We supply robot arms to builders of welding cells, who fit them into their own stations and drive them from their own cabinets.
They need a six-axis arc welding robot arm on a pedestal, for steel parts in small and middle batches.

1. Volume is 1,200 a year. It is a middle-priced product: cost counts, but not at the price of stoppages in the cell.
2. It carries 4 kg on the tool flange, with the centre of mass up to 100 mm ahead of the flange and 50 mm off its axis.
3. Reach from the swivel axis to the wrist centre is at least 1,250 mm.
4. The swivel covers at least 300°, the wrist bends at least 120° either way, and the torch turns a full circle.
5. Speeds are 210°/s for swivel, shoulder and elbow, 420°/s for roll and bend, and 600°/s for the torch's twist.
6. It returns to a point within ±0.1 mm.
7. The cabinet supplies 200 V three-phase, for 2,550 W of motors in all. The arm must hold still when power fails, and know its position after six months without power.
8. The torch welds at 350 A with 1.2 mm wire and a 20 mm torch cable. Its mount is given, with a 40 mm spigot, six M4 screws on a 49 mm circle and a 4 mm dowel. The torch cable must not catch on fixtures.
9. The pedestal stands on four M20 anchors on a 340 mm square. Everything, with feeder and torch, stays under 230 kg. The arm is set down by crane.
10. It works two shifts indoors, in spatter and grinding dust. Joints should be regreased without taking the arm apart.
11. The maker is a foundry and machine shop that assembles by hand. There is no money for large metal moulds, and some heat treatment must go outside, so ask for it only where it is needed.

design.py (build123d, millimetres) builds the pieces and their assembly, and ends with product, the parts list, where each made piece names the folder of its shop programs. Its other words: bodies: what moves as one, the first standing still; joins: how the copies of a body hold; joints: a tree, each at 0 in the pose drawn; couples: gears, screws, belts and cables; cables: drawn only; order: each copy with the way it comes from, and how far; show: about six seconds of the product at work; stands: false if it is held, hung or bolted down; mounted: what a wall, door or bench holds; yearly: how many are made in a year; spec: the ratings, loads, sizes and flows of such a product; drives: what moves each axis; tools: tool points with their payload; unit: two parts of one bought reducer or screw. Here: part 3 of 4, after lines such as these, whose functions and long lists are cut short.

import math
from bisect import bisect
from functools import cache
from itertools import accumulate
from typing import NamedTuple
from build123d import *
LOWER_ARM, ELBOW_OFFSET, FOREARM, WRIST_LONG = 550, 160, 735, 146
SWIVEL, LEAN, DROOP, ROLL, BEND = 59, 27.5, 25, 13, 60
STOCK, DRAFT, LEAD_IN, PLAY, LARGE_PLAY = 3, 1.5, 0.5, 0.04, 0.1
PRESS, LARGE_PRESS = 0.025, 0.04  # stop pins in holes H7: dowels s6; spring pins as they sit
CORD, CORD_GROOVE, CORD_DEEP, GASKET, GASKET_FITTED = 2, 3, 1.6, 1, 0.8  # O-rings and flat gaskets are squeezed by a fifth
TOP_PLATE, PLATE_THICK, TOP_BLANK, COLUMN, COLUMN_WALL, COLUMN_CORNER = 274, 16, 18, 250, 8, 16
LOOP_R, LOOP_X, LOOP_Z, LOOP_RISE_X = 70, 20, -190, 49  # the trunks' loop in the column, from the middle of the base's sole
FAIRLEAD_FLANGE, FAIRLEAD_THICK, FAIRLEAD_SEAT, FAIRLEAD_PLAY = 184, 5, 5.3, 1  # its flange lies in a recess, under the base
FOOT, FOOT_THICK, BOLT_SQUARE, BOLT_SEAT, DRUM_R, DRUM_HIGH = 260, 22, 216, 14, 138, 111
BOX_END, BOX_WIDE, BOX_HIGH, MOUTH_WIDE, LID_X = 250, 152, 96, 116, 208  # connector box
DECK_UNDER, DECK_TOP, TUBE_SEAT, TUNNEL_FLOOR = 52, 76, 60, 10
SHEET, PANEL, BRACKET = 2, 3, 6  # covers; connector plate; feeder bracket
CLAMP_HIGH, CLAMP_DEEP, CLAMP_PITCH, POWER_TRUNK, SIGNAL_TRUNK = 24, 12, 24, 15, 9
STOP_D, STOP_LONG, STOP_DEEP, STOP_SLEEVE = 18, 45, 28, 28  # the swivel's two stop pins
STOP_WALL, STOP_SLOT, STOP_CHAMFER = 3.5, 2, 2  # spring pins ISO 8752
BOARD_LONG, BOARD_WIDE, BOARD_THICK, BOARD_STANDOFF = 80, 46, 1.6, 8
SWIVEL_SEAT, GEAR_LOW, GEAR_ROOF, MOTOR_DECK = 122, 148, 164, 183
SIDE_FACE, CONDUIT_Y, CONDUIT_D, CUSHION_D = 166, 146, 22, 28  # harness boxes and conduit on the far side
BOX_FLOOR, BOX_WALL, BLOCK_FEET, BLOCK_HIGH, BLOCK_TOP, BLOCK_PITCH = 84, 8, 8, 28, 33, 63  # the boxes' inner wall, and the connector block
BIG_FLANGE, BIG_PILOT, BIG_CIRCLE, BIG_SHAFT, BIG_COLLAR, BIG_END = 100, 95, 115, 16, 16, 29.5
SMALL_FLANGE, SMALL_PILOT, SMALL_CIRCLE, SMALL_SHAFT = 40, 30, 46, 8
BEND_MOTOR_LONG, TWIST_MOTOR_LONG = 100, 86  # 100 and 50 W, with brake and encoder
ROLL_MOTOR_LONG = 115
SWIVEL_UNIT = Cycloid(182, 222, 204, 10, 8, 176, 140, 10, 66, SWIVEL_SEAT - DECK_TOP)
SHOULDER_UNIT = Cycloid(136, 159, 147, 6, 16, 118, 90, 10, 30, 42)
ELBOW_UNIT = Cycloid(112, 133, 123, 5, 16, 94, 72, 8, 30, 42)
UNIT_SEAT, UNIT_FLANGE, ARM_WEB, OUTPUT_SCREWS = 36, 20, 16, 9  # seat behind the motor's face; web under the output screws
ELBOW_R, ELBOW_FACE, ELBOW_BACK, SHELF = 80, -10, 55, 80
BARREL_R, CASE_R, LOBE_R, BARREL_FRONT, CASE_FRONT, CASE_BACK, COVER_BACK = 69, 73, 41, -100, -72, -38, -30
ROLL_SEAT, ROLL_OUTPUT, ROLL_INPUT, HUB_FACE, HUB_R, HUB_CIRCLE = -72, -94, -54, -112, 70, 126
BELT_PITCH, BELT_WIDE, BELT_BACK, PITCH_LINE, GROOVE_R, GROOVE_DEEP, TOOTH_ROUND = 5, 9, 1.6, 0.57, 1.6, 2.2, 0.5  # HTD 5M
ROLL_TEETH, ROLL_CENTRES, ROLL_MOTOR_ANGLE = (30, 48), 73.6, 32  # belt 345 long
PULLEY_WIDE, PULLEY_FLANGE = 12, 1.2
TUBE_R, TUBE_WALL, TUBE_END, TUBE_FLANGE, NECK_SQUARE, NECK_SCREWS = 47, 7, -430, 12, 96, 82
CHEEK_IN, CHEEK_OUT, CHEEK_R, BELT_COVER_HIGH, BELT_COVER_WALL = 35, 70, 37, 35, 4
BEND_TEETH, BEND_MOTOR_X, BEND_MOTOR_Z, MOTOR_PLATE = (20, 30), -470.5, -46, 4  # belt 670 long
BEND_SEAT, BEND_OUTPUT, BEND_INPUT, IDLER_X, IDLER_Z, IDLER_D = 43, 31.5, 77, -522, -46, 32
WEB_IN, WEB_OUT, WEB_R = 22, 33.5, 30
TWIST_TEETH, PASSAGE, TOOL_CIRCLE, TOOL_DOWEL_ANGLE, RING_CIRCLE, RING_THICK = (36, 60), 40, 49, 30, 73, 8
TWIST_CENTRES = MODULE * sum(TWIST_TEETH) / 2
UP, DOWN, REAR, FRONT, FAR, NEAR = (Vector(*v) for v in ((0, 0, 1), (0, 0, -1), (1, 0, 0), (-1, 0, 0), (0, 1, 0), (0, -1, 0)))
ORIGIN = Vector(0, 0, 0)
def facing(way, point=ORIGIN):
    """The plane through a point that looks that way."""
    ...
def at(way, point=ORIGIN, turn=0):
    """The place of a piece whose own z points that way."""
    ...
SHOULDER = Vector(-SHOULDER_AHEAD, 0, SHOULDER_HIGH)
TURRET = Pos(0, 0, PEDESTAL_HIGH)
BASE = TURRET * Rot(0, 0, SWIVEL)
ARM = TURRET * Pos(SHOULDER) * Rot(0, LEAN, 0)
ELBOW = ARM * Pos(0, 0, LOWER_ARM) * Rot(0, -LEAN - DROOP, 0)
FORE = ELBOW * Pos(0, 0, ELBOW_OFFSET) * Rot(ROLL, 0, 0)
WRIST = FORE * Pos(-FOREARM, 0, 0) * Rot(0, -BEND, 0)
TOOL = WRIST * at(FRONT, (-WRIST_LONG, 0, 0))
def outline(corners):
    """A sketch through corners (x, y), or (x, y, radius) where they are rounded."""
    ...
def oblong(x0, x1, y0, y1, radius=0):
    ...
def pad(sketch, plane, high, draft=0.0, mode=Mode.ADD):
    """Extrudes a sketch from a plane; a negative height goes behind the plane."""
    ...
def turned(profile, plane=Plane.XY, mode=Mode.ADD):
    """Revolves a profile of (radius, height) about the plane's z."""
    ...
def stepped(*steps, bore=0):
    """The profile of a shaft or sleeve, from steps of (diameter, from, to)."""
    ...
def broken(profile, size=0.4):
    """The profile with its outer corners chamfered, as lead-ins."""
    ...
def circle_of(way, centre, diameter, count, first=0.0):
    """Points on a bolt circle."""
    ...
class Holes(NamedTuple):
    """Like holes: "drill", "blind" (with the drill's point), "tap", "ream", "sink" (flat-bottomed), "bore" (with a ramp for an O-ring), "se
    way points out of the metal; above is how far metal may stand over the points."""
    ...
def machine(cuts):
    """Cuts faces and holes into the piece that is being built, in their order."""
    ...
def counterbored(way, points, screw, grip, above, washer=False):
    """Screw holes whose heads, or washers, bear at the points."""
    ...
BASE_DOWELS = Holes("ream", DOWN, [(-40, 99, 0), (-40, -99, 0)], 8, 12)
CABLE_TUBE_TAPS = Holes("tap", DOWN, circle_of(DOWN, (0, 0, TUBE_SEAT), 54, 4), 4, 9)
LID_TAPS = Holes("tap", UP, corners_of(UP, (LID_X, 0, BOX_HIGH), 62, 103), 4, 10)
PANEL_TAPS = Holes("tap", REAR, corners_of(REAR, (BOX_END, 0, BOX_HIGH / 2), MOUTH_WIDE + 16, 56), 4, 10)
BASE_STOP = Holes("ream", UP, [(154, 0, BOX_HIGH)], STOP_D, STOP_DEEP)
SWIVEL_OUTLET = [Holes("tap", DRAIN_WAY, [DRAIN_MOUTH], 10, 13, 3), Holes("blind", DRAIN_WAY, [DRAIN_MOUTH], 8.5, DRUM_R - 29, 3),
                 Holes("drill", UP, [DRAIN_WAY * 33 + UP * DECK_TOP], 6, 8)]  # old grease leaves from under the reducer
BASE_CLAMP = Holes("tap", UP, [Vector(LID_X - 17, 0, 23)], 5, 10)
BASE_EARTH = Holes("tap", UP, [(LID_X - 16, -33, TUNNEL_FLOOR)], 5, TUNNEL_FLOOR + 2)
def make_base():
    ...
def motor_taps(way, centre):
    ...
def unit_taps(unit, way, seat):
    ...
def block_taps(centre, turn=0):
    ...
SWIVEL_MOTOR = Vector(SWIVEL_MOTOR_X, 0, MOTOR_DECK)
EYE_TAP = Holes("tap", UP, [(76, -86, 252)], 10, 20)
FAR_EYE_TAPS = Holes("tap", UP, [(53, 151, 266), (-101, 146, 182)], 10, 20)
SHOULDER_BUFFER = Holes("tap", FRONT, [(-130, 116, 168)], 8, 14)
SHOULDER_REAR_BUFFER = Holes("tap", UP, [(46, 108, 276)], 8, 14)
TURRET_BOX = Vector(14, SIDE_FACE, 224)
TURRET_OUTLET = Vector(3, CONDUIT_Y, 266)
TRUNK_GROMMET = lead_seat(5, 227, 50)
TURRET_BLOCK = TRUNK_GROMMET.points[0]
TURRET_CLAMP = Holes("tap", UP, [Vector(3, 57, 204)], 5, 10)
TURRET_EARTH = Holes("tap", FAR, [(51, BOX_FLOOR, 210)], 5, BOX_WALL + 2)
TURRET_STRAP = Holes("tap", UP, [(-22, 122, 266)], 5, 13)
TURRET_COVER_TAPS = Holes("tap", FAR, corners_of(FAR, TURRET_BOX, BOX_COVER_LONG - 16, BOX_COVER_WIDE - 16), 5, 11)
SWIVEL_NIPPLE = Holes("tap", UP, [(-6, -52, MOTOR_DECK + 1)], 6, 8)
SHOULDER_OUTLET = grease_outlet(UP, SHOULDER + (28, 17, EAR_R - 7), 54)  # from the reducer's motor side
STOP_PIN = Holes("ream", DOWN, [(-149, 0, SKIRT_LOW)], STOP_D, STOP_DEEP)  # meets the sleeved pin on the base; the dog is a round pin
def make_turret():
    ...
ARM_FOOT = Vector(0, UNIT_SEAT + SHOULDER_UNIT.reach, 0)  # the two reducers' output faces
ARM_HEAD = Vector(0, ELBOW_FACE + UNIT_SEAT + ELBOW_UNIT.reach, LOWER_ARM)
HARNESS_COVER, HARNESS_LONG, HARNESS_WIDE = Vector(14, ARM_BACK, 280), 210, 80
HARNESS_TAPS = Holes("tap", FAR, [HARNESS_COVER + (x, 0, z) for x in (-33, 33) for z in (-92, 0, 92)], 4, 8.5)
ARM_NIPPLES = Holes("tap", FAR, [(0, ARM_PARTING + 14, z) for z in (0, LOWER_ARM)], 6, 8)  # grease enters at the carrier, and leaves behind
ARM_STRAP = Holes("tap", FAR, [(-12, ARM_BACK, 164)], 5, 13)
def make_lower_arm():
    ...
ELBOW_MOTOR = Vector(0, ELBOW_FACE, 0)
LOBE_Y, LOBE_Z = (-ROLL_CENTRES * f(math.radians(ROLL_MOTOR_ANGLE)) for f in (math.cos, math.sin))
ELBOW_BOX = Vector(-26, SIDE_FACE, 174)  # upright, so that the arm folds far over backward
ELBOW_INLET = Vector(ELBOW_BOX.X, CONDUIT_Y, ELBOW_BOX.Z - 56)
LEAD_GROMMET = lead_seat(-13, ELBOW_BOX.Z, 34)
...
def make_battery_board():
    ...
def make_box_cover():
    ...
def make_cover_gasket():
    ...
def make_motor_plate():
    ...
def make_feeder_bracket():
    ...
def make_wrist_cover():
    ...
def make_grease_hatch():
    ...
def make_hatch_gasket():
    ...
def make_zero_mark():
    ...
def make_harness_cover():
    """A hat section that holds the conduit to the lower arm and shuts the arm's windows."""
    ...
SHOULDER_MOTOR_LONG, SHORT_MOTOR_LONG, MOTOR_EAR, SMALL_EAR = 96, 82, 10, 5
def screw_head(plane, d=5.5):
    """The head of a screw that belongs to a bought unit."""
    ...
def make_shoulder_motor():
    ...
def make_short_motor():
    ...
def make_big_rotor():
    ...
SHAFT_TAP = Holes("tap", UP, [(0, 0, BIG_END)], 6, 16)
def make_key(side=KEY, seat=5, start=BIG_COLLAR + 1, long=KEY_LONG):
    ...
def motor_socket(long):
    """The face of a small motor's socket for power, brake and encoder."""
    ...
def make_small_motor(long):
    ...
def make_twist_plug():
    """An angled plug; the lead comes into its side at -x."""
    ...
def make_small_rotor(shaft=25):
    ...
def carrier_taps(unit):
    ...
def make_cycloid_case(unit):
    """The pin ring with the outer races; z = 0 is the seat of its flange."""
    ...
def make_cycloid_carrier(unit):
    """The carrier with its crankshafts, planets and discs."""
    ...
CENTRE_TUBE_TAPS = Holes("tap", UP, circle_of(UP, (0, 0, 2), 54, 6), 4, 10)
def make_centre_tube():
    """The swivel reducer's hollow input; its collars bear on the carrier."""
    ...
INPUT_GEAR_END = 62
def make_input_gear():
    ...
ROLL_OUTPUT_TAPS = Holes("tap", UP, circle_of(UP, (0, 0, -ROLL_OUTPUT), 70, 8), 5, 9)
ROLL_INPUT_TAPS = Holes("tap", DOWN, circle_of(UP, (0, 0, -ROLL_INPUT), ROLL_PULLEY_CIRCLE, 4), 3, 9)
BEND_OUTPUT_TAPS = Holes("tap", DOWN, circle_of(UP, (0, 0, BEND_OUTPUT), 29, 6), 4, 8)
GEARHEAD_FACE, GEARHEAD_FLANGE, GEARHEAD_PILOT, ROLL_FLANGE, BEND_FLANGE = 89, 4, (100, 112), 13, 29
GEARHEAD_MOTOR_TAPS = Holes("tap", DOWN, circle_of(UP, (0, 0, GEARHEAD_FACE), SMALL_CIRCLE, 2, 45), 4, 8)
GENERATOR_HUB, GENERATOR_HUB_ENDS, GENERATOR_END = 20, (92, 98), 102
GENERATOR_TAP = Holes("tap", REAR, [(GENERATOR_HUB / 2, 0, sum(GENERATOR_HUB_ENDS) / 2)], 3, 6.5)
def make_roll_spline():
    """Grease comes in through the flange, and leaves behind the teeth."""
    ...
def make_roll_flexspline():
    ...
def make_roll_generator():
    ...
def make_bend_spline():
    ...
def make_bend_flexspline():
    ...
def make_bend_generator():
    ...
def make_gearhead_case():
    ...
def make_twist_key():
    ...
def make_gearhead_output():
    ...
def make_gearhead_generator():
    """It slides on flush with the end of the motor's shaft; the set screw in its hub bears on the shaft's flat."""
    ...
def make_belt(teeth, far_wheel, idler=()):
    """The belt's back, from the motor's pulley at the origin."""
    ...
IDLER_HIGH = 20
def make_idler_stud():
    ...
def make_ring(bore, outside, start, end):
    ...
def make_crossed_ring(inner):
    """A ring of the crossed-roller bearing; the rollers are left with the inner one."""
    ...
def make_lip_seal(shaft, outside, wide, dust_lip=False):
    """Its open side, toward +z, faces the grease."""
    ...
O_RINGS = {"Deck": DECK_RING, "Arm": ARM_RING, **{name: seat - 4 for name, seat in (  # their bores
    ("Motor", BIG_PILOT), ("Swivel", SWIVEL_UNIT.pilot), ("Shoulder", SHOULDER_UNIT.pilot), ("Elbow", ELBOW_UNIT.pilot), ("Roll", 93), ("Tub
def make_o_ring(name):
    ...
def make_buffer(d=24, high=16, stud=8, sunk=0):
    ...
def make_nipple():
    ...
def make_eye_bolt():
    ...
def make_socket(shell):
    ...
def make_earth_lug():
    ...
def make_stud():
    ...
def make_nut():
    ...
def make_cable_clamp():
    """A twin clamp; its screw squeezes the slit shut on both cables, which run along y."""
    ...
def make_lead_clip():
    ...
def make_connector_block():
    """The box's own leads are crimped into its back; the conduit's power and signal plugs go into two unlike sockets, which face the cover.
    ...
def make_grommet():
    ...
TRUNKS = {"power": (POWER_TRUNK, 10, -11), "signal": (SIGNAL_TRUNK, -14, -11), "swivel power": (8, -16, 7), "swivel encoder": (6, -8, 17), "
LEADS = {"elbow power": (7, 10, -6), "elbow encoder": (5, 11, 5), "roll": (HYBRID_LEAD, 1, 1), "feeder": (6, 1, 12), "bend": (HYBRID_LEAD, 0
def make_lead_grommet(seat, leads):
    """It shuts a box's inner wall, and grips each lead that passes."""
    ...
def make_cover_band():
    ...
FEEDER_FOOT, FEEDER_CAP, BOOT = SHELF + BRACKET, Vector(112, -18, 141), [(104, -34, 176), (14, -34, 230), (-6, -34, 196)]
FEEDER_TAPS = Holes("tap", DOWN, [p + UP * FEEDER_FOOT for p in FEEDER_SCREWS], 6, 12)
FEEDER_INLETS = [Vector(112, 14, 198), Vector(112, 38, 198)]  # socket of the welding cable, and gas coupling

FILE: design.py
def make_wire_feeder():
    with BuildPart() as feeder:
        pad(outline([(80, FEEDER_FOOT), (168, FEEDER_FOOT), (168, 166, 12), (140, 190, 16), (80, 190, 10)]), facing(NEAR, (0, 50, 0)), 68)
        turned(broken(stepped((30, 56, 68), (36, 68, 82)), 1), facing(REAR, on_roll(0)))  # outlet to the torch cable
        turned(broken(stepped((22, 160, 180)), 1), facing(REAR, (0, 0, 145)))  # inlet of the wire conduit
        with BuildLine() as boot:  # rubber boot over the feed motor's leads
            FilletPolyline(BOOT, radius=18)
        with BuildSketch(Plane(boot.line @ 0, z_dir=boot.line % 0)):
            Circle(15)
        sweep(path=boot.line)
        turned(broken(stepped((33, -1, 12)), 1), Plane(boot.line @ 0, z_dir=boot.line % 0))  # its collar
        turned(stepped((60, -4, 22)), facing(NEAR, FEEDER_CAP))
        for point in circle_of(NEAR, FEEDER_CAP, 68, 3, 55):  # screw lugs of the gear case
            turned(stepped((11, -4, 20)), facing(NEAR, point))
            screw_head(facing(NEAR, point + NEAR * 20))
        pad(oblong(146, 166, FEEDER_FOOT + 2, 122, 2), facing(NEAR, (0, FEEDER_CAP.Y, 0)), 7)  # latch of the pressure rolls
        for z in (97, 113):
            screw_head(facing(NEAR, (156, FEEDER_CAP.Y - 7, z)), 7)
        for point, d in zip(FEEDER_INLETS, (22, 14)):
            turned(broken(stepped((d, -12, 0)), 1), facing(UP, point))
        turned(stepped((50, 16, 22), (60.5, 22, 40)), facing(NEAR, FEEDER_CAP), Mode.SUBTRACT)
        machine([FEEDER_TAPS])
    return feeder.part


def make_feeder_cap():
    return lathe_piece([(0, 16), (25.02, 16), (25.02, 22), (29, 22), (29, 29, 2), (0, 29)])


SENSOR_SCREWS = circle_of(UP, (0, 0, 10), TOOL_CIRCLE, 6)


def make_shock_sensor():
    return lathe_piece([(3.5, -54), (10, -54), (10, -42), (15, -42), (15, -3), (PASSAGE / 2 - PLAY, -3), (PASSAGE / 2 - PLAY, 0), (32, 0), (32, 6), (31, 6.5), (31, 20, 3), (21, 29, 2), (21, SENSOR_LONG),
                        (8, SENSOR_LONG), (8, 11), (3.5, 11)],
                       [*counterbored(UP, SENSOR_SCREWS, 4, 10, 24), Holes("ream", DOWN, circle_of(UP, ORIGIN, TOOL_CIRCLE, 1, TOOL_DOWEL_ANGLE), 4.05, 6)])


SWIVEL_END, SWIVEL_JOINT = -126, -56
GAS_WAYS = Holes("drill", DOWN, circle_of(UP, (0, 0, SWIVEL_END), 8, 2), 3, 72)


def make_cable_swivel():
    """The body, which stands still in the wrist: its brushes pass the welding current and the shock sensor's pair to the stem."""
    with BuildPart() as body:
        turned([(1.5, SWIVEL_END), (12, SWIVEL_END), (13.5, SWIVEL_END + 1), (13.5, -122), (12.5, -121), (13, -112), (14.5, -111), (14.5, -107), (13, -106), (13, -100), (15, -98), (16.5, SWIVEL_JOINT - 0.1),
                (8.05, SWIVEL_JOINT - 0.1), (8.05, -89.95), (10.05, -89.95), (10.05, -99), (1.5, -99)])
        pad(oblong(11, WEB_IN - SHEET - 0.5, -5, 5), Plane.XY.offset(SWIVEL_END), 24)  # socket of the sensor's lead, and fork for the peg
        pad(oblong(15.5, 20, -2.1, 2.1), Plane.XY.offset(-112), 12, mode=Mode.SUBTRACT)
        machine([GAS_WAYS._replace(depth=28)])
    return body.part


def make_cable_swivel_stem():
    with BuildPart() as stem:
        turned([(1.5, -98.95), (2.3, -98.95), (2.3, -95), (10, -95), (10, -90), (8, -90), (8, SWIVEL_JOINT), (17, SWIVEL_JOINT), (17, -42), (10, -42), (10, -55), (1.5, -55)])
        pad(oblong(14, 19.2, -3, 3), Plane.XY.offset(-50), 8)  # socket of the sensor's own lead
        machine([GAS_WAYS])
    return stem.part


@cache
def make_screw(name):
    """A socket screw by its standard's name; z = 0 is the face that bears."""
    standard, size = name.split()
    d, long = (int(v) for v in size[1:].split("x"))
    head, high = {"ISO4762": ({3: 5.5, 4: 7, 5: 8.5, 6: 10, 8: 13, 10: 16, 16: 24}[d], d), "ISO7380": (1.9 * d, 0.55 * d), "ISO4026": (d, 0)}[standard]
    crown = {"ISO4762": [(head / 2, 0), (head / 2, 0.9 * high), (head / 2 - 0.1 * d, high)], "ISO7380": [(head / 2, 0), (head / 2, 0.25 * high), (0.45 * d, high)], "ISO4026": []}[standard]
    with BuildPart() as screw:
        turned([(0, -long), (0.4 * d, -long), (d / 2, 0.1 * d - long), (d / 2, 0), *crown, (0, high)])
        with BuildSketch(Plane.XY.offset(high)):
            RegularPolygon(d * {"ISO4762": 0.4, "ISO7380": 0.31, "ISO4026": 0.25}[standard], 6, major_radius=False)
        extrude(amount=-0.55 * (high or d), mode=Mode.SUBTRACT)
    return screw.part


@cache
def make_dowel(d, long, oversize=0):
    return lathe_piece(broken(stepped((d + oversize, 0, long)), d / 10))


@cache
def make_stop_pin():
    """A slotted spring pin; its slot lies across the way that it is struck."""
    r = (STOP_D + LARGE_PRESS) / 2
    with BuildPart() as pin:
        turned([(r - STOP_WALL, 0), (r - LEAD_IN, 0), (r, STOP_CHAMFER), (r, STOP_LONG - STOP_CHAMFER), (r - LEAD_IN, STOP_LONG), (r - STOP_WALL, STOP_LONG)])
        pad(oblong(0, STOP_D, -STOP_SLOT / 2, STOP_SLOT / 2), Plane.XY, STOP_LONG, mode=Mode.SUBTRACT)
    return pin.part


# ---------------------------------------------------------------- places
PANEL_PLACE = BASE * at(REAR, PANEL_CENTRE + REAR * GASKET_FITTED)
LOCK_WASHER = 0.6  # its teeth bite through the paint, and earth what it lies on
COVER_WASHERS = [link * place for link, taps in ((TURRET, TURRET_COVER_TAPS), (ELBOW, ELBOW_COVER_TAPS)) for place in taps.places(GASKET_FITTED + SHEET)]
EARTH = PANEL_PLACE * at(DOWN, EARTH_POINT[:2], 90)
EARTHS = [EARTH, BASE * at(UP, BASE_EARTH.points[0], -90), TURRET * at(FAR, TURRET_EARTH.points[0], 180), TURRET * TURRET_STRAP.places()[0], ARM * ARM_STRAP.places()[0],
          ELBOW * at(FAR, ELBOW_EARTH.points[0], 180)]
LID = BASE * Pos(LID_CENTRE + UP * GASKET_FITTED)
BOARD = LID * at(DOWN, (0, 0, SHEET - BOARD_STANDOFF))
SWIVEL_CASE, SWIVEL_CARRIER = (link * at(DOWN, (0, 0, SWIVEL_SEAT)) for link in (TURRET, BASE))
SHOULDER_CASE, SHOULDER_CARRIER = TURRET * at(FAR, SHOULDER + FAR * UNIT_SEAT), ARM * at(FAR, FAR * UNIT_SEAT)
ELBOW_CASE, ELBOW_CARRIER = ELBOW * at(FAR, ELBOW_MOTOR + FAR * UNIT_SEAT), ARM * at(FAR, ARM_HEAD + NEAR * ELBOW_UNIT.reach)
CENTRE = TURRET * Pos(0, 0, GEAR_LOW)
ROLL_CASE, ROLL_OUT = ELBOW * at(FRONT, on_roll(0)), FORE * at(FRONT)
BEND_CASE, BEND_OUT = FORE * at(FAR, (-FOREARM, 0, 0)), WRIST * at(FAR)
NOSE, GEARHEAD = WRIST * at(FRONT), WRIST * at(FRONT, (0, 0, -TWIST_CENTRES))
M1, M2, M3 = TURRET * at(DOWN, SWIVEL_MOTOR, 90), TURRET * at(FAR, SHOULDER), ELBOW * at(FAR, ELBOW_MOTOR, 180)  # the six motors' flanges
PLATE = FORE * at(FAR, (BEND_MOTOR_X, CHEEK_OUT, BEND_MOTOR_Z))
M4, M5, M6 = ELBOW * MOUNT * at(DOWN, UP * COVER_THICK), PLATE * Rot(0, 0, -90), GEARHEAD * Pos(0, 0, GEARHEAD_FACE)
ROLL_SMALL, ROLL_LARGE = M4 * Pos(0, 0, COVER_BACK - ROLL_INPUT - PULLEY_WIDE), ELBOW * at(REAR, on_roll(ROLL_INPUT))
BEND_SMALL, BEND_LARGE = PLATE * Pos(0, 0, BEND_INPUT - CHEEK_OUT), FORE * at(NEAR, (-FOREARM, BEND_INPUT + PULLEY_WIDE, 0))
BELT_EDGE = (PULLEY_WIDE - BELT_WIDE) / 2
IDLER = FORE * IDLER_TAP.places()[0]
CAN = WRIST * at(REAR, GEARBOX + REAR * GEARHEAD_FLANGE)
TURRET_SIDE, ELBOW_SIDE = TURRET * at(FAR, TURRET_BOX), ELBOW * at(FAR, ELBOW_BOX, 90)
COVERS = [side * Pos(0, 0, GASKET_FITTED) for side in (TURRET_SIDE, ELBOW_SIDE)]
HAT = ARM * at(FAR, HARNESS_COVER)
DRESS = [COVERS[0] * Pos(COVER_STUD.points[0]) * Rot(0, 0, 180), *(HAT * Pos(point) * Rot(0, 0, 180) for point in HAT_STUDS.points), COVERS[1] * Pos(COVER_STUD.points[0]) * Rot(0, 0, 90)]  # clamps of welding cable and gas hose
CLAMPS = [BASE * at(UP, BASE_CLAMP.points[0], -90), TURRET * TURRET_CLAMP.places()[0], *DRESS]
OUTLETS = [link * cuts[0].places(2)[0] for link, cuts in ((TURRET, SHOULDER_OUTLET), (ELBOW, ELBOW_OUTLET), (ELBOW, ROLL_OUTLET))]
FOOT_WASHER, HEAD_WASHER = 2, 1.6


class Screws(NamedTuple):
    body: str
    size: str
    places: list


def screws(body, frame, taps, long, lift, standard="ISO4762"):
    """Screws for a set of tapped holes, with their heads lift above the holes' mouths."""
    return Screws(body, f"{standard} M{taps.d}x{long}", [frame * place for place in taps.places(lift)])


def set_screw(body, frame, taps, shaft, long=6):
    return screws(body, frame, taps, long, shaft / 2 - 0.5 + long - taps.points[0][0], "ISO4026")


# All screws but those of covers and earth lugs are set with thread locker.
SCREWS = {
    "Base bolt": screws("base", BASE * Pos(0, 0, -PLATE_THICK), TOP_PLATE_HOLES[0], 30, BOLT_SEAT),
    "Swivel carrier screw": screws("base", SWIVEL_CARRIER, carrier_taps(SWIVEL_UNIT), 40, DECK_TOP - DECK_UNDER),
    "Cable tube screw": screws("base", BASE, CABLE_TUBE_TAPS, 12, 5),
    "Panel screw": screws("base", BASE, PANEL_TAPS, 12, PANEL + GASKET_FITTED),
    "Socket screw": screws("base", PANEL_PLACE, SIGNAL_SHELL.taps(), 6, 3),
    "Power socket screw": screws("base", PANEL_PLACE, POWER_SHELL.taps(), 6, 3),
    "Earth screw": screws("base", PANEL_PLACE, EARTH_TAP, 12, 1),
    "Base clamp screw": screws("base", BASE, BASE_CLAMP, 30, CLAMP_HIGH),
    "Turret clamp screw": screws("turret", TURRET, TURRET_CLAMP, 30, CLAMP_HIGH, "ISO7380"),
    "Base earth screw": screws("base", BASE, BASE_EARTH, 10, LOCK_WASHER + 1),
    "Turret earth screw": screws("turret", TURRET, TURRET_EARTH, 10, LOCK_WASHER + 1),
    "Turret strap screw": screws("turret", TURRET, TURRET_STRAP, 10, LOCK_WASHER + 1),
    "Arm strap screw": screws("lower arm", ARM, ARM_STRAP, 10, LOCK_WASHER + 1),
    "Elbow earth screw": screws("elbow", ELBOW, ELBOW_EARTH, 10, LOCK_WASHER + 1),
    "Lid screw": screws("base", BASE, LID_TAPS, 10, GASKET_FITTED + SHEET),
    "Board screw": screws("base", BOARD, Holes("tap", UP, BOARD_HOLES, 3, BOARD_STANDOFF), 6, BOARD_THICK),
    "Swivel case screw": screws("turret", TURRET, unit_taps(SWIVEL_UNIT, DOWN, (0, 0, SWIVEL_SEAT)), 35, UNIT_FLANGE),
    "Centre gear screw": screws("swivel input", CENTRE, CENTRE_TUBE_TAPS, 12, 5),
    "Pinion screw": screws("swivel rotor", M1, SHAFT_TAP, 20, PINION_END + 2 - BIG_END),
    "Swivel motor screw": screws("turret", TURRET, motor_taps(UP, SWIVEL_MOTOR), 20, MOTOR_EAR),
    "Shoulder motor screw": screws("turret", TURRET, motor_taps(NEAR, SHOULDER), 20, MOTOR_EAR),
    "Shoulder case screw": screws("turret", SHOULDER_CASE, unit_taps(SHOULDER_UNIT, UP, ORIGIN), 30, UNIT_FLANGE),
    "Shoulder gear screw": screws("shoulder rotor", M2, SHAFT_TAP, 45, INPUT_GEAR_END - BIG_END),
    "Turret cover screw": screws("turret", TURRET, TURRET_COVER_TAPS, 12, GASKET_FITTED + SHEET + LOCK_WASHER),
    "Turret block screw": screws("turret", TURRET, block_taps(TURRET_BLOCK), 35, BLOCK_HIGH),
    "Arm foot screw": screws("lower arm", SHOULDER_CARRIER, carrier_taps(SHOULDER_UNIT), 35, ARM_WEB + FOOT_WASHER),
    "Arm head screw": screws("lower arm", ELBOW_CARRIER, carrier_taps(ELBOW_UNIT), 30, ARM_WEB + HEAD_WASHER),
    "Harness cover screw": screws("lower arm", ARM, HARNESS_TAPS, 10, SHEET + LOCK_WASHER),
    "Elbow case screw": screws("elbow", ELBOW_CASE, unit_taps(ELBOW_UNIT, UP, ORIGIN), 30, UNIT_FLANGE),
    "Elbow motor screw": screws("elbow", ELBOW, motor_taps(NEAR, ELBOW_MOTOR), 20, MOTOR_EAR),
    "Elbow gear screw": screws("elbow rotor", M3, SHAFT_TAP, 45, INPUT_GEAR_END - BIG_END),
    "Elbow cover screw": screws("elbow", ELBOW, ELBOW_COVER_TAPS, 12, GASKET_FITTED + SHEET + LOCK_WASHER),
    "Elbow block screw": screws("elbow", ELBOW, block_taps(ELBOW_BLOCK, 90), 35, BLOCK_HIGH),
    "Roll case screw": screws("elbow", ELBOW, ROLL_UNIT_TAPS, 20, ROLL_FLANGE),
    "Roll cover screw": screws("elbow", ELBOW, ROLL_COVER_TAPS, 16, COVER_THICK),
    "Mount screw": screws("elbow", ELBOW, MOUNT_TAPS, 16, COVER_THICK),
    "Roll motor screw": screws("elbow", ELBOW * MOUNT, ROLL_MOTOR_TAPS._replace(way=UP), 12, COVER_THICK + SMALL_EAR),
    "Guide tube screw": screws("elbow", ELBOW, GUIDE_TAPS._replace(way=REAR), 12, COVER_THICK + 5),
    "Roll pulley screw": screws("roll input", ROLL_CASE, ROLL_INPUT_TAPS, 20, PULLEY_WIDE),
    "Roll set screw": set_screw("roll rotor", ROLL_SMALL, ROLL_MOTOR_PULLEY.holes[1], SMALL_SHAFT),
    "Bracket screw": screws("elbow", ELBOW, SHELF_TAPS, 16, BRACKET),
    "Feeder screw": screws("elbow", ELBOW, FEEDER_TAPS, 16, BRACKET),
    "Hub screw": screws("forearm", ROLL_OUT, ROLL_OUTPUT_TAPS, 20, 12),
    "Forearm screw": screws("forearm", ROLL_OUT, HUB_TAPS, 20, TUBE_FLANGE),
    "Neck screw": screws("forearm", FORE, NECK_TAPS, 20, TUBE_FLANGE),
    "Bend case screw": screws("forearm", FORE, BEND_UNIT_TAPS, 35, BEND_FLANGE),
    "Bend motor screw": screws("forearm", PLATE, MOTOR_PLATE_TAPS, 10, SMALL_EAR),
    "Motor plate screw": screws("forearm", FORE, PLATE_TAPS, 12, MOTOR_PLATE, "ISO7380"),
    "Idler screw": screws("forearm", FORE, IDLER_TAP, 35, IDLER_HIGH),

    "Belt cover screw": screws("forearm", FORE, BELT_COVER_TAPS, 35, BELT_COVER_GRIP),
    "Bend motor set screw": set_screw("bend rotor", BEND_SMALL, BEND_MOTOR_PULLEY.holes[1], SMALL_SHAFT),
    "Bend set screw": set_screw("bend input", BEND_LARGE, BEND_PULLEY.holes[1], BEND_PULLEY.bore),
    "Wrist screw": screws("wrist", BEND_OUT, BEND_OUTPUT_TAPS, 12, 5),
    "Wrist cover screw": screws("wrist", WRIST, WRIST_COVER_TAPS, 8, SHEET, "ISO7380"),
    "Hatch screw": screws("wrist", WRIST, HATCH_TAPS, 8, SHEET + GASKET_FITTED, "ISO7380"),
    "Gearhead screw": screws("wrist", WRIST, GEARHEAD_TAPS, 12, GEARHEAD_FLANGE),
    "Twist motor screw": screws("wrist", GEARHEAD, GEARHEAD_MOTOR_TAPS, 12, SMALL_EAR),
    "Motor cover screw": Screws("wrist", "ISO7380 M3x6", [CAN * holes.places(-0.06)[0] for holes in CAN_SCREWS]),
    "Ring screw": screws("wrist", WRIST, RING_TAPS, 14, RING_THICK, "ISO7380"),
    "Twist set screw": screws("twist pinion", GEARHEAD, TWIST_PINION_TAP, 5, SMALL_KEY_SEAT + SMALL_KEY - 5, "ISO4026"),  # it bears on the key
    "Generator set screw": set_screw("twist rotor", GEARHEAD, GENERATOR_TAP, SMALL_SHAFT),
    "Tool screw": screws("tool", NOSE, TOOL_TAPS, 16, 10),
}


def fitted(name):
    return [place * make_screw(SCREWS[name].size) for place in SCREWS[name].places]


if __name__ == "__main__":
    assembly = Compound(children=[
        Rot(0, 0, SWIVEL) * make_floor_plate(),  # Floor plate-1
        Pos(0, 0, PLATE_THICK) * Rot(0, 0, SWIVEL) * make_column(),  # Column-1
        BASE * Pos(0, 0, -PLATE_THICK) * make_top_plate(),  # Top plate-1
        *[BASE * Pos(point) * Pos(0, 0, -10) * make_dowel(8, 20) for point in BASE_DOWELS.points],  # Base dowel
        BASE * Pos(0, 0, FAIRLEAD_THICK / 2 - FAIRLEAD_SEAT) * make_fairlead(),  # Fairlead-1
        BASE * make_base(),  # Base-1
        BASE * make_cable_tube(),  # Cable tube-1
        BASE * at(REAR, PANEL_CENTRE) * make_panel_gasket(),  # Panel gasket-1
        PANEL_PLACE * make_connector_plate(),  # Connector plate-1
        PANEL_PLACE * Pos(POWER_SHELL.centre) * make_socket(POWER_SHELL),  # Power socket-1
        PANEL_PLACE * Pos(SIGNAL_SHELL.centre) * make_socket(SIGNAL_SHELL),  # Socket-1
        PANEL_PLACE * Pos(EARTH_POINT) * make_ring(5.3, 10, 0, 1),  # Earth washer-1
        *[place * make_ring(5.3, 10, 0, LOCK_WASHER) for place in EARTHS],  # Earth lock washer
        *[place * Pos(0, 0, LOCK_WASHER) * make_earth_lug() for place in EARTHS],  # Earth lug
        EARTH * Pos(0, 0, LOCK_WASHER + 1) * make_nut(),  # Earth nut-1
        *[place * make_cable_clamp() for place in CLAMPS],  # Cable clamp
        *[place * Pos(0, 0, -SHEET) * make_stud() for place in DRESS],  # Clamp stud
        *[place * Pos(0, 0, CLAMP_HIGH) * make_nut() for place in DRESS],  # Clamp nut
        *[place * make_screw("ISO4026 M8x8") for place in OUTLETS],  # Grease plug
        BASE * SWIVEL_OUTLET[0].places()[0] * make_screw("ISO4026 M10x10"),  # Drain plug-1
        BASE * Pos(LID_CENTRE) * make_lid_gasket(),  # Lid gasket-1
        LID * make_battery_lid(),  # Battery lid-1
        *[LID * at(DOWN, point) * make_ring(3, 4.2, 0, BOARD_STANDOFF) for point in LID_HOLES.points],  # Standoff
        BOARD * make_battery_board(),  # Battery board-1
        BASE * BASE_STOP.places(-STOP_DEEP)[0] * make_stop_pin(),  # Stop pin-2
        BASE * BASE_STOP.places()[0] * make_ring(STOP_D - 0.4, STOP_SLEEVE, 0, STOP_LONG - STOP_DEEP - 1),  # Stop sleeve-1
        BASE * make_ring(39, 40 - PLAY, TUBE_TRACK, TUBE_TRACK + 12),  # Wear sleeve-1
        SWIVEL_CARRIER * make_cycloid_carrier(SWIVEL_UNIT),  # Swivel reducer carrier-1
        SWIVEL_CASE * make_cycloid_case(SWIVEL_UNIT),  # Swivel reducer case-1
        SWIVEL_CASE * Pos(0, 0, -8.5) * make_o_ring("Swivel"),  # Swivel O ring-1
        BASE * Pos(0, 0, DECK_TOP - CORD_DEEP / 2) * make_o_ring("Deck"),  # Deck O ring-1
        BASE * Pos(0, 0, TUBE_RING) * make_o_ring("Tube"),  # Tube O ring-1
        GEARHEAD * Pos(0, 0, sum(GEARHEAD_PILOT) / 2) * make_o_ring("Small"),  # Small O ring-1
        CENTRE * make_centre_tube(),  # Swivel reducer input-1
        CENTRE * make_centre_gear(),  # Centre gear-1
        TURRET * make_turret(),  # Turret-1
        TURRET * STOP_PIN.places(-STOP_PIN.depth)[0] * make_stop_pin(),  # Stop pin-1
        TURRET * at(DOWN, (0, 0, GEAR_ROOF + 5)) * make_lip_seal(40, 50, 5, dust_lip=True),  # Swivel seal-1
        M1 * make_short_motor(),  # Swivel motor-1
        M1 * make_big_rotor(),  # Swivel rotor-1
        M1 * make_swivel_pinion(),  # Swivel pinion-1
        M1 * Pos(0, 0, PINION_END) * make_ring(6.6, 22, 0, 2),  # Pinion washer-1
        *[place * make_key() for place in (M1, M2, M3)],  # Key
        *[place * Pos(0, 0, 3) * make_o_ring("Motor") for place in (M1, M2, M3)],  # Motor O ring
        *[TURRET * place * make_eye_bolt() for place in (at(UP, EYE_TAP.points[0], -25), *FAR_EYE_TAPS.places())],  # Lifting eye
        TURRET * SHOULDER_BUFFER.places()[0] * make_buffer(),  # Buffer-2
        *[TURRET * place * make_nipple() for place in SWIVEL_NIPPLE.places()],  # Grease nipple
        *[place * make_cover_gasket() for place in (TURRET_SIDE, ELBOW_SIDE)],  # Cover gasket
        *[place * make_box_cover() for place in COVERS],  # Box cover
        *[place * make_ring(5.3, 10, 0, LOCK_WASHER) for place in COVER_WASHERS],  # Cover lock washer
        *[place * make_connector_block() for place in (TURRET * at(FAR, TURRET_BLOCK), ELBOW * at(FAR, ELBOW_BLOCK, 90))],  # Connector block
        TURRET * TRUNK_GROMMET.places()[0] * make_lead_grommet(TRUNK_GROMMET, TRUNKS),  # Trunk grommet-1
        TURRET * at(UP, TURRET_OUTLET) * make_grommet(),  # Grommet-1
        M2 * make_shoulder_motor(),  # Shoulder motor-1
        M2 * make_big_rotor(),  # Shoulder rotor-1
        M2 * make_input_gear(),  # Shoulder input gear-1
        SHOULDER_CASE * make_cycloid_case(SHOULDER_UNIT),  # Shoulder reducer case-1
        SHOULDER_CASE * Pos(0, 0, -8.5) * make_o_ring("Shoulder"),  # Shoulder O ring-1
        SHOULDER_CARRIER * make_cycloid_carrier(SHOULDER_UNIT),  # Shoulder reducer carrier-1
        ARM * make_lower_arm(),  # Lower arm-1
        *[ARM * at(FAR, face + FAR * (CORD_DEEP / 2)) * make_o_ring("Arm") for face in (ARM_FOOT, ARM_HEAD)],  # Arm O ring
        HAT * make_harness_cover(),  # Harness cover-1
        *[HAT * at(way, way * (HARNESS_LONG / 2) + UP * (CUSHION_D / 2)) * make_ring(CONDUIT_D, CUSHION_D + 0.6, -12, 8) for way in (NEAR, FAR)],  # Conduit cushion
        *[ARM * place * make_ring(4.3, 8, 0, LOCK_WASHER) for place in HARNESS_TAPS.places(SHEET)],  # Harness lock washer
        *[SHOULDER_CARRIER * place * make_ring(10.5, 20, 0, FOOT_WASHER) for place in carrier_taps(SHOULDER_UNIT).places(ARM_WEB)],  # Arm foot washer
        *[ELBOW_CARRIER * place * make_ring(8.4, 16, 0, HEAD_WASHER) for place in carrier_taps(ELBOW_UNIT).places(ARM_WEB)],  # Arm head washer
        *[ARM * place * make_nipple() for place in ARM_NIPPLES.places()],  # Grease nipple
        ELBOW_CARRIER * make_cycloid_carrier(ELBOW_UNIT),  # Elbow reducer carrier-1
        ELBOW_CASE * make_cycloid_case(ELBOW_UNIT),  # Elbow reducer case-1
        ELBOW_CASE * Pos(0, 0, -8.5) * make_o_ring("Elbow"),  # Elbow O ring-1
        ELBOW * make_elbow_housing(),  # Elbow housing-1
        M3 * make_short_motor(),  # Elbow motor-1
        M3 * make_big_rotor(),  # Elbow rotor-1
        M3 * make_input_gear(),  # Elbow input gear-1
        ELBOW * ELBOW_BUFFER.places()[0] * make_buffer(),  # Buffer-3
        ELBOW * ELBOW_REAR_BUFFER.places()[0] * make_buffer(),  # Buffer-4
        TURRET * SHOULDER_REAR_BUFFER.places()[0] * make_buffer(),  # Buffer-1
        ELBOW * LEAD_GROMMET.places()[0] * make_lead_grommet(LEAD_GROMMET, LEADS),  # Lead grommet-1
        ELBOW * at(DOWN, ELBOW_INLET) * make_grommet(),  # Grommet-2
        ELBOW * ROLL_NIPPLE.places()[0] * make_nipple(),  # Grease nipple-4
        ELBOW * at(NEAR, ELBOW_MARK) * make_zero_mark(),  # Zero mark-1
        ROLL_CASE * make_roll_spline(),  # Roll circular spline-1
        ROLL_CASE * Pos(0, 0, 64.5) * make_o_ring("Roll"),  # Roll O ring-1
        ROLL_CASE * make_roll_generator(),  # Roll wave generator-1
        ROLL_OUT * make_roll_flexspline(),  # Roll flexspline-1
        ELBOW * at(REAR, on_roll(BARREL_FRONT)) * make_lip_seal(100, 120, 8, dust_lip=True),  # Roll seal-1
        ELBOW * at(FRONT, on_roll(-57)) * make_lip_seal(70, 78, 4),  # Roll input seal-1
        FORE * at(REAR, (-80, 0, 0)) * make_lip_seal(58, 66, 4),  # Roll inner seal-1
        ELBOW * ROLL_POST.places(-ROLL_POST.depth)[0] * make_dowel(ROLL_POST.d, 24, PRESS),  # Roll post-1
        ELBOW * ROLL_POST.places()[0] * make_ring(ROLL_POST.d - 0.2, 14, 0, 10),  # Roll post sleeve-1
        *[ROLL_OUT * stop.places(-stop.depth)[0] * make_dowel(stop.d, 24, PRESS) for stop in HUB_STOPS],  # Roll stop pin
        ROLL_LARGE * make_roll_pulley(),  # Roll pulley-1
        ROLL_SMALL * make_roll_motor_pulley(),  # Roll motor pulley-1
        ELBOW * at(REAR, on_roll(ROLL_INPUT + BELT_EDGE, True)) * make_belt(ROLL_TEETH, (-LOBE_Y, -LOBE_Z)),  # Roll belt-1
        ELBOW * make_roll_cover(),  # Roll cover-1
        ELBOW * MOUNT * make_roll_motor_mount(),  # Roll motor mount-1
        M4 * make_small_motor(ROLL_MOTOR_LONG),  # Roll motor-1
        M4 * make_small_rotor(),  # Roll rotor-1
        ELBOW * at(FRONT, on_roll(COVER_BACK)) * make_guide_tube(),  # Guide tube-1
        ELBOW * Pos(0, 0, SHELF) * make_feeder_bracket(),  # Feeder bracket-1
        ELBOW * make_wire_feeder(),  # Wire feeder-1
        ELBOW * at(NEAR, FEEDER_CAP) * make_feeder_cap(),  # Feeder cap-1
        ROLL_OUT * make_roll_hub(),  # Roll hub-1
        FORE * make_forearm_tube(),  # Forearm tube-1
        FORE * at(NEAR, TUBE_MARK, 180) * make_zero_mark(),  # Zero mark-2
        FORE * at(FRONT, (TUBE_END, 0, 0)) * make_centring_ring(),  # Centring ring-1
        FORE * make_forearm_head(),  # Forearm head-1
        FORE * NECK_DOWEL.places(-NECK_DOWEL.depth)[0] * make_dowel(4, 10),  # Neck dowel-1
        M5 * make_small_motor(BEND_MOTOR_LONG),  # Bend motor-1
        PLATE * make_small_rotor(20),  # Bend rotor-1
        PLATE * make_motor_plate(),  # Motor plate-1
        BEND_SMALL * make_bend_motor_pulley(),  # Bend motor pulley-1
        BEND_SMALL * Pos(0, 0, BELT_EDGE) * make_belt(BEND_TEETH, (-FOREARM - BEND_MOTOR_X, BEND_MOTOR_Z), [(IDLER_X - BEND_MOTOR_X, BEND_MOTOR_Z - IDLER_Z, -IDLER_D / 2 - BELT_BACK)]),  # Bend belt-1
        IDLER * make_idler_stud(),  # Idler stud-1
        IDLER * make_ring(12.05, IDLER_D, 7.55, 18.45),  # Idler roller-1
        BEND_LARGE * make_bend_pulley(),  # Bend pulley-1
        BEND_CASE * make_bend_spline(),  # Bend circular spline-1
        BEND_CASE * make_bend_generator(),  # Bend wave generator-1
        BEND_OUT * make_bend_flexspline(),  # Bend flexspline-1
        BEND_OUT * make_lead_guard(),  # Lead guard-1
        *[FORE * place * make_lead_clip() for place in CLIP_TAPS.places()],  # Lead clip
        FORE * make_belt_cover(),  # Belt cover-1
        FORE * BEND_BUFFER.places()[0] * make_buffer(12, 11, 5, sunk=3),  # Wrist buffer-1
        WRIST * make_wrist_body(),  # Wrist body-1
        WRIST * at(NEAR, (0, WEB_IN, 0)) * make_wrist_cover(),  # Wrist cover-1
        WRIST * at(NEAR, GREASE_HATCH) * make_hatch_gasket(),  # Hatch gasket-1
        WRIST * at(NEAR, GREASE_HATCH + NEAR * GASKET_FITTED) * make_grease_hatch(),  # Grease hatch-1
        M6 * make_small_motor(TWIST_MOTOR_LONG),  # Twist motor-1
        M6 * motor_socket(TWIST_MOTOR_LONG).location * make_twist_plug(),  # Twist plug-1
        M6 * make_small_rotor(GENERATOR_END - GEARHEAD_FACE),  # Twist rotor-1
        CAN * make_motor_cover(),  # Motor cover-1
        CAN * make_cover_band(),  # Cover band-1
        GEARHEAD * make_gearhead_case(),  # Twist gearhead-1
        GEARHEAD * make_gearhead_generator(),  # Twist wave generator-1
        GEARHEAD * make_gearhead_output(),  # Twist flexspline-1
        GEARHEAD * make_twist_pinion(),  # Twist pinion-1
        GEARHEAD * make_twist_key(),  # Twist key-1
        NOSE * Rot(0, 0, 180 / TWIST_TEETH[1]) * make_twist_gear(),  # Twist gear-1
        NOSE * make_spindle(),  # Spindle-1
        NOSE * make_crossed_ring(True),  # Twist bearing inner-1
        NOSE * make_crossed_ring(False),  # Twist bearing outer-1
        NOSE * make_bearing_ring(),  # Bearing ring-1
        NOSE * Pos(0, 0, 107.5) * make_lip_seal(45, 52, 4),  # Twist rear seal-1
        NOSE * at(DOWN, (0, 0, 144)) * make_lip_seal(58, 66, 4, dust_lip=True),  # Twist front seal-1
        NOSE * TOOL_DOWEL.places(-5)[0] * make_dowel(4, 10),  # Tool dowel-1
        TOOL * make_shock_sensor(),  # Shock sensor-1
        TOOL * make_cable_swivel(),  # Cable swivel-1
        TOOL * make_cable_swivel_stem(),  # Cable swivel stem-1
        WRIST * SWIVEL_PEG.places(-SWIVEL_PEG.depth)[0] * make_dowel(4, 12),  # Swivel peg-1
        TOOL * make_torch_holder(),  # Torch holder-1
        TOOL * make_hood(),  # Hood-1
        TOOL * make_torch_neck(),  # Torch neck-1
        TOOL * make_ring(NECK_D - 0.2, NECK_D + 1, 80, NECK_END),  # Neck sleeve-1
        TOOL * make_ring(1.8, 3.8, -55, 187),  # Liner-1
        TOOL * make_insulator(),  # Insulator-1
        TOOL * make_tip_body(),  # Tip body-1
        TOOL * make_contact_tip(),  # Contact tip-1
        TOOL * make_nozzle(),  # Nozzle-1
        *fitted("Base bolt"),  # Base bolt
        *fitted("Swivel carrier screw"),  # Swivel carrier screw
        *fitted("Cable tube screw"),  # Cable tube screw
        *fitted("Panel screw"),  # Panel screw
        *fitted("Socket screw"),  # Socket screw
        *fitted("Power socket screw"),  # Power socket screw
        *fitted("Earth screw"),  # Earth screw
        *fitted("Base clamp screw"),  # Base clamp screw
        *fitted("Turret clamp screw"),  # Turret clamp screw
        *fitted("Base earth screw"),  # Base earth screw
        *fitted("Turret earth screw"),  # Turret earth screw
        *fitted("Turret strap screw"),  # Turret strap screw
        *fitted("Arm strap screw"),  # Arm strap screw
        *fitted("Elbow earth screw"),  # Elbow earth screw
        *fitted("Lid screw"),  # Lid screw
        *fitted("Board screw"),  # Board screw
        *fitted("Swivel case screw"),  # Swivel case screw
        *fitted("Centre gear screw"),  # Centre gear screw
        *fitted("Pinion screw"),  # Pinion screw
        *fitted("Swivel motor screw"),  # Swivel motor screw
        *fitted("Shoulder motor screw"),  # Shoulder motor screw
        *fitted("Shoulder case screw"),  # Shoulder case screw
        *fitted("Shoulder gear screw"),  # Shoulder gear screw
        *fitted("Turret cover screw"),  # Turret cover screw
        *fitted("Turret block screw"),  # Turret block screw
        *fitted("Arm foot screw"),  # Arm foot screw
        *fitted("Arm head screw"),  # Arm head screw
        *fitted("Harness cover screw"),  # Harness cover screw
        *fitted("Elbow case screw"),  # Elbow case screw
        *fitted("Elbow motor screw"),  # Elbow motor screw
        *fitted("Elbow gear screw"),  # Elbow gear screw
        *fitted("Elbow cover screw"),  # Elbow cover screw
        *fitted("Elbow block screw"),  # Elbow block screw
        *fitted("Roll case screw"),  # Roll case screw
        *fitted("Roll cover screw"),  # Roll cover screw
        *fitted("Mount screw"),  # Mount screw
        *fitted("Roll motor screw"),  # Roll motor screw
        *fitted("Guide tube screw"),  # Guide tube screw
        *fitted("Roll pulley screw"),  # Roll pulley screw
        *fitted("Roll set screw"),  # Roll set screw
        *fitted("Bracket screw"),  # Bracket screw
        *fitted("Feeder screw"),  # Feeder screw
        *fitted("Hub screw"),  # Hub screw
        *fitted("Forearm screw"),  # Forearm screw
        *fitted("Neck screw"),  # Neck screw
        *fitted("Bend case screw"),  # Bend case screw
        *fitted("Bend motor screw"),  # Bend motor screw
        *fitted("Motor plate screw"),  # Motor plate screw
        *fitted("Idler screw"),  # Idler screw
        *fitted("Belt cover screw"),  # Belt cover screw
        *fitted("Bend motor set screw"),  # Bend motor set screw
        *fitted("Bend set screw"),  # Bend set screw
        *fitted("Wrist screw"),  # Wrist screw
        *fitted("Wrist cover screw"),  # Wrist cover screw
        *fitted("Hatch screw"),  # Hatch screw
        *fitted("Gearhead screw"),  # Gearhead screw
        *fitted("Twist motor screw"),  # Twist motor screw
        *fitted("Motor cover screw"),  # Motor cover screw
        *fitted("Ring screw"),  # Ring screw
        *fitted("Twist set screw"),  # Twist set screw
        *fitted("Generator set screw"),  # Generator set screw
        *fitted("Tool screw"),  # Tool screw
    ])


# ---------------------------------------------------------------- product
FRAMES = {"base": BASE, "turret": TURRET, "lower arm": ARM, "elbow": ELBOW, "forearm": FORE, "wrist": WRIST, "tool": TOOL}
SOCKET_BACK = BOX_END + GASKET_FITTED + PANEL - SOCKET_DEEP

def spot(frame, point=ORIGIN):
    return list((frame * Pos(point)).position)


def aim(frame, way=UP):
    return list(((frame * Pos(way)).position - frame.position).normalized())


def copies(*names):
    """Copies' names: all of a set of screws, or the one copy of a piece."""
    return [c for name in names for c in ([f"{name}-{k + 1}" for k in range(len(SCREWS[name].places))] if name in SCREWS else [name if name[-1].isdigit() else f"{name}-1"])]


def numbered(name, first, last):
    return [f"{name}-{k}" for k in range(first, last + 1)]


def made(material, finish, *names):
    return {name: {"folder": name.lower().replace(" ", "_"), "material": material, "finish": finish} for name in names}


def unit(sold_as, finish, material="steel", **grams):
    return {name.replace("_", " "): {"bought": sold_as, "finish": finish, "material": material, "grams": g} for name, g in grams.items()}


def thread(male, d, pitch, start, end):
    return {"male": male, "d": d, "pitch": pitch, "from": [0, 0, start], "to": [0, 0, end]}


def hinge(name, on, moves, frame, way=UP, travel=None, drawn=0):
    return {"name": name, "type": "hinge", "on": on, "moves": moves, "at": spot(frame), "axis": aim(frame, way), **({"range": [v - drawn for v in travel]} if travel else {})}


def pose(*turns):
    """The six axes, in degrees from where they stand."""
    return dict(zip(("swivel", "shoulder", "elbow", "roll", "bend", "twist"), turns))


def cable(d, *through, finish="black rubber"):
    """A cable through points of the links: a link's name, then its points, each with or without a heading."""
    points, link = [], None
    for item in through:
        if isinstance(item, str):
            link = item
        else:
            point, *way = item if len(item) == 2 else [item]
            points.append([link, spot(FRAMES[link], point), *(aim(FRAMES[link], w) for w in way)])
    return {"d": d, "finish": finish, "through": points}


def lead(name, *through):
    """A lead from the back of the turret's or the elbow's block, through its hole in the grommet."""
    link, seat, (d, x, z) = ("turret", TRUNK_GROMMET, TRUNKS[name]) if name in TRUNKS else ("elbow", LEAD_GROMMET, LEADS[name])
    hole = seat.points[0] + (x, 0, z)
    return cable(d, link, (hole + FAR * BLOCK_FEET, NEAR), (hole + NEAR * BOX_WALL, NEAR), *through)


def swivel_loop(side, in_tube):
    """A trunk's way in the base: down the swivel axis into the column, round a hanging loop, and up over the fairlead to its side of the clamp."""
    clamp = BASE_CLAMP.points[0] + (0, side * CLAMP_PITCH / 2, CLAMP_HIGH / 2)
    low, high = Vector(LOOP_X, clamp.Y, LOOP_Z), Vector(LOOP_RISE_X + LOOP_R, clamp.Y, clamp.Z - LOOP_R)
    bends = ((low, FRONT, DOWN), (low, DOWN, REAR), (low, REAR, UP), (high, FRONT, UP), (high, UP, REAR))
    return ["base", ((0, in_tube, high.Z), DOWN), *((centre + out * LOOP_R, way) for centre, out, way in bends), *((clamp + end * CLAMP_DEEP / 2, REAR) for end in (FRONT, REAR))]


def plugged(link, mouth, inward, block, across):
    """The conduit's power and signal bundles, from its end to their sockets."""
    return [cable(d, link, (mouth + inward * 8 + Vector(4.5 * side, 2 - side, 0), inward), (block + FAR * BLOCK_TOP + across(side), NEAR)) for d, side in ((9, -1), (7, 1))]


def waves(x, radius, *heights):
    """The torch cable's slack of 60: waves in the forearm, which the wrist draws flat as it bends."""
    points = [((x, 0, heights[0]), FRONT)]
    for low, high in zip(heights, heights[1:]):
        turn = math.acos(1 - abs(high - low) / (2 * radius))
        half = radius * math.sin(turn)
        points += [((x - half, 0, (low + high) / 2), (-1, 0, math.copysign(math.tan(turn), high - low))), ((x - 2 * half, 0, high), FRONT)]
        x -= 2 * half
    return points


def supply(d, side, inlet, finish):
    """Welding cable or gas hose: from the feeder down the far side through the four clamps. It goes on to the welder"""
    def held(clamp, link):
        centre = (FRAMES[link].inverse() * clamp * Pos(0, 0, CLAMP_HIGH / 2)).position + REAR * out
        return [link, (centre + UP * CLAMP_DEEP / 2, DOWN), (centre + DOWN * CLAMP_DEEP / 2, DOWN)]
    out = side * CLAMP_PITCH / 2
    return cable(d, "elbow", (inlet, UP), (inlet + (-52, 0, 52), FRONT), ((ELBOW_BOX.X + out, 130, 264), FAR), ((ELBOW_BOX.X + out, 183, 210), DOWN), *held(DRESS[3], "elbow"),
                 "lower arm", ((-20 + out / 2, 186, 578 + out), (1, 0, -0.5)), ((44 + out, 186, 478), DOWN), *held(DRESS[1], "lower arm"), *held(DRESS[2], "lower arm"),
                 ((-40 + out, 186, 50), DOWN), ((34, 186, -26 + out), REAR), *held(DRESS[0], "turret"), ((70 + out, 250 - out / 2, 140), (0.5, 0.9, -0.1)), finish=finish)


def put(frame, way, travel, *names):
    return {"put": [c for name in names for c in ([name] if name[0] == "@" else copies(name))], "from": aim(frame, way), "travel": travel}


def screw_in(*names):
    """One step for each set of screws, which come in along their own axis."""
    return [put(SCREWS[name].places[0], UP, int(SCREWS[name].size.split("x")[1]) + 120, name) for name in names]


def set_in(name, centre, lift):
    """Screws round the z of centre that are brought in from the side, and then driven."""
    steps, axis = [], Vector(aim(centre))
    for copy, place in zip(copies(name), SCREWS[name].places):
        outward = axis.cross(place.position - centre.position).cross(axis).normalized()
        steps.append({"put": [copy], "path": [Vector(aim(place)) * lift, outward * 120]})
    return steps


def group(name, first, *steps):
    return {"group": name, "steps": [{"put": copies(*first)}, *steps]}


IVORY, BLACK, SLATE = "#e6e3d0 paint", "#17191d paint", "#1f3d4d paint"
SERVO = "AC servo motor 200 V {} W, 3000 rpm (6000 at most), flange {}, with shaft seal, 24 V brake and 17-bit absolute encoder"
TWIST_SERVO = SERVO.format(50, SMALL_FLANGE) + ", short shaft, and its keyed, latching angled plug"
ROLL_REDUCER = "large-bore strain wave reducer, size 32, 50:1, 43 N m, with crossed-roller bearing, grease ports and a lip seal of low friction at each side of its input"
PIECES = {
    **made("mild steel S235", SLATE, "Floor plate", "Column", "Top plate"),
    **made("cast iron", IVORY, "Base", "Turret"),
    **made("aluminium A356", IVORY, "Lower arm", "Elbow housing", "Roll cover", "Roll motor mount", "Forearm tube", "Forearm head", "Belt cover", "Wrist body"),  # the five links are A356-T6
    **made("mild steel S235", IVORY, "Connector plate", "Battery lid", "Feeder bracket"),
    **made("mild steel S235", "zinc steel", "Motor plate"),
    **made("aluminium 5052-H32", IVORY, "Box cover", "Harness cover", "Wrist cover", "Grease hatch"),
    **made("aluminium 5052-H32", "aluminium", "Zero mark"),
    **made("aluminium 6061-T6", "aluminium", "Roll pulley", "Roll motor pulley", "Bend pulley", "Bend motor pulley", "Centring ring", "Cable tube"),
    **made("case-hardening steel 16MnCr5", "steel", "Centre gear", "Swivel pinion"),
    **made("alloy steel 42CrMo4", "steel", "Twist pinion", "Twist gear"),
    **made("steel C45", IVORY, "Roll hub"),
    **made("alloy steel 42CrMo4", "blackened steel", "Spindle"),
    **made("steel C45", "blackened steel", "Bearing ring"),
    **made("acetal (POM)", "white plastic", "Guide tube", "Lead guard", "Fairlead"),
    **made("ABS V0", "#e6e3d0 plastic", "Motor cover"),
    **made("rubber NBR", "black rubber", "Panel gasket", "Hatch gasket", "Lid gasket", "Cover gasket"),
    **made("silicone", "#1d2a36 rubber", "Hood"),
    **made("brass C360", "brass", "Torch holder", "Tip body"),
    **made("copper", "nickel", "Torch neck", "Nozzle"),
    **made("phenolic laminate", "#5a3a24 plastic", "Insulator"),
    **made("FR4", "green plastic", "Battery board"),
    **unit(SERVO.format(750, BIG_FLANGE), BLACK, Swivel_motor=3700, Swivel_rotor=900),
    **unit(SERVO.format(1000, BIG_FLANGE), BLACK, Shoulder_motor=4600, Shoulder_rotor=900),
    **unit(SERVO.format(500, BIG_FLANGE), BLACK, Elbow_motor=3100, Elbow_rotor=900),
    **unit(SERVO.format(150, SMALL_FLANGE), BLACK, Roll_motor=780, Roll_rotor=110),
    **unit(SERVO.format(100, SMALL_FLANGE), BLACK, Bend_motor=620, Bend_rotor=90),
    **unit(TWIST_SERVO, BLACK, Twist_motor=480, Twist_rotor=70),
    **unit(TWIST_SERVO, "black plastic", "PBT-GF30 V0", Twist_plug=4),
    **unit("hollow cycloidal reducer, size 50C, 32.5:1, 490 N m, with angular-contact main bearings and seal", "steel", Swivel_reducer_case=2400, Swivel_reducer_carrier=9900, Swivel_reducer_input=1000),
    **unit("cycloidal reducer, size 42N, 141:1, 412 N m, with angular-contact main bearings and seal", "steel", Shoulder_reducer_case=1900, Shoulder_reducer_carrier=4400, Shoulder_input_gear=120),
    **unit("cycloidal reducer, size 25N, 126:1, 245 N m, with angular-contact main bearings and seal", "steel", Elbow_reducer_case=1300, Elbow_reducer_carrier=2500, Elbow_input_gear=120),
    **unit(ROLL_REDUCER, "steel", Roll_circular_spline=700, Roll_flexspline=500, Roll_wave_generator=350),
    **unit(ROLL_REDUCER, "black rubber", "rubber NBR", Roll_input_seal=6, Roll_inner_seal=5),
    **unit("hollow high-torque strain wave reducer, size 17, 50:1, 21 N m (44 at peak), with crossed-roller bearing and seals", "steel", Bend_circular_spline=400, Bend_flexspline=130, Bend_wave_generator=100),
    **unit("strain wave gearbox, size 11, 30:1, 2.2 N m, with output bearing", "dark grey steel", Twist_gearhead=130, Twist_flexspline=45, Twist_wave_generator=25),
    **unit("crossed-roller bearing RA5008, 50 x 66 x 8", "steel", Twist_bearing_inner=40, Twist_bearing_outer=40),
    **unit("flat back idler 32 x 11 on a sealed ball bearing, its spindle bored for M6", "steel", Idler_stud=16, Idler_roller=40),
    **unit("wire feeder, 4 rolls, motor 24 V 100 W, with gas valve and insulating foot", BLACK, Wire_feeder=3400),
    **unit("wire feeder, 4 rolls, motor 24 V 100 W, with gas valve and insulating foot", "aluminium", "aluminium", Feeder_cap=50),
    **unit("torch shock sensor, 30 N, with break contact and insulated current path", "#262e38 paint", "aluminium", Shock_sensor=450),
    **unit("swivel coupling of the torch cable, 350 A, with two slip rings for signals", "#3a414c plastic", "brass", Cable_swivel=170, Cable_swivel_stem=100),
    **unit("contact tip M6 x 28 for wire 1.2", "copper", "copper", Contact_tip=10),
    **unit("steel coil liner 1.8 x 3.8", "steel", Liner=14),
    **unit("timing belt HTD 345-5M-9", "black rubber", "rubber CR", Roll_belt=13),
    **unit("timing belt HTD 670-5M-9", "black rubber", "rubber CR", Bend_belt=24),
    **unit("lip seal 40 x 50 x 5, with dust lip", "black rubber", "rubber NBR", Swivel_seal=5),
    **unit("lip seal 100 x 120 x 8, with dust lip", "black rubber", "rubber NBR", Roll_seal=35),
    **unit("hardened and ground wear sleeve 39 x 40 x 12", "steel", Wear_sleeve=6),
    **unit("lip seal 45 x 52 x 4", "black rubber", "rubber NBR", Twist_rear_seal=4),
    **unit("lip seal 58 x 66 x 4, with dust lip, a size made to order", "black rubber", "rubber NBR", Twist_front_seal=5),
    **unit("split cable grommet 34, seven holes, with strain relief", "black rubber", "rubber NBR", Lead_grommet=10),
    **unit("split cable grommet 50, six holes, with strain relief", "black rubber", "rubber NBR", Trunk_grommet=20),
    **unit("split rubber cushion sleeve 22 x 28 x 20", "black rubber", "rubber NBR", Conduit_cushion=6),
    **unit("cable clip for 6 on a pillar with stud M4", "white plastic", "PA6", Lead_clip=3),
    **unit("cable tie 4 wide", "#3a414c plastic", "PA6", Cover_band=1),
    **unit("insulating sleeve of glass and silicone, 14 x 0.5", "#3a2f2c rubber", "silicone", Neck_sleeve=2),
    **unit("split conduit grommet 22 x 28", "black rubber", "rubber NBR", Grommet=8),
    **unit("keyed flange connector MS3102 32-6, 23 pins: 2 of size 4, 3 of size 8, 2 of size 12, 16 of size 16", "aluminium", "aluminium", Power_socket=150),
    **unit("keyed flange connector MS3102 24-28, 24 poles of 13 A", "aluminium", "aluminium", Socket=70),
    **unit("connector block with crimp contacts and two unlike keyed sockets, 250 V 30 A", "black plastic", "PBT-GF30 V0", Connector_block=110),
    **unit("urethane buffer 24 x 16 on a steel stud M8", "#d9731e plastic", Buffer=25),
    **unit("urethane buffer 12 x 11 on a steel stud M5", "#a8481c plastic", Wrist_buffer=4),
    **unit("grease nipple DIN 71412 M6", "brass", "brass", Grease_nipple=3),
    **unit("socket screw plug M8, coated with sealant", "zinc steel", Grease_plug=2),
    **unit("socket screw plug M10, coated with sealant", "zinc steel", Drain_plug=4),
    **unit("urethane sleeve 18 x 28 x 16", "#d9731e rubber", "TPU", Stop_sleeve=7),
    **unit("urethane sleeve 8 x 14 x 10", "black rubber", "TPU", Roll_post_sleeve=1.3),
    **unit("hardened washer ISO 7089 M10, 300 HV", "blackened steel", Arm_foot_washer=3.6),
    **unit("hardened washer ISO 7089 M8, 300 HV", "blackened steel", Arm_head_washer=1.8),
    **unit("serrated lock washer DIN 6798 A4.3", "zinc steel", Harness_lock_washer=0.2),
    **unit("twin cable clamp 15 and 9, one screw M5", "black plastic", "PA6", Cable_clamp=11),
    **unit("serrated lock washer DIN 6798 A5.3", "zinc steel", Earth_lock_washer=0.3),
    **unit("serrated lock washer DIN 6798 J5.3", "zinc steel", Cover_lock_washer=0.3),
    **unit("crimp ring lug M5 for 5.5 mm2", "copper", "copper", Earth_lug=2),
    "Earth nut": {"bought": "ISO4032 M5"}, "Clamp nut": {"bought": "ISO4032 M5"}, "Clamp stud": {"bought": "STUD M5x35"},
    **unit("eye bolt DIN 580 M10, 230 kg", "zinc steel", Lifting_eye=70),
    **{f"{name} O ring": {"bought": f"ORING {bore:g}x{CORD}", "material": "rubber NBR"} for name, bore in O_RINGS.items()},
    **unit("parallel key DIN 6885 5 x 5 x 12", "steel", Key=2),
    **unit("parallel key DIN 6885 3 x 3 x 14", "steel", Twist_key=1),
    **unit("large washer ISO 7094 6.6 x 22 x 2", "steel", Pinion_washer=5),
    **unit("slotted spring pin ISO 8752 18 x 45, heavy duty", "steel", Stop_pin=54),
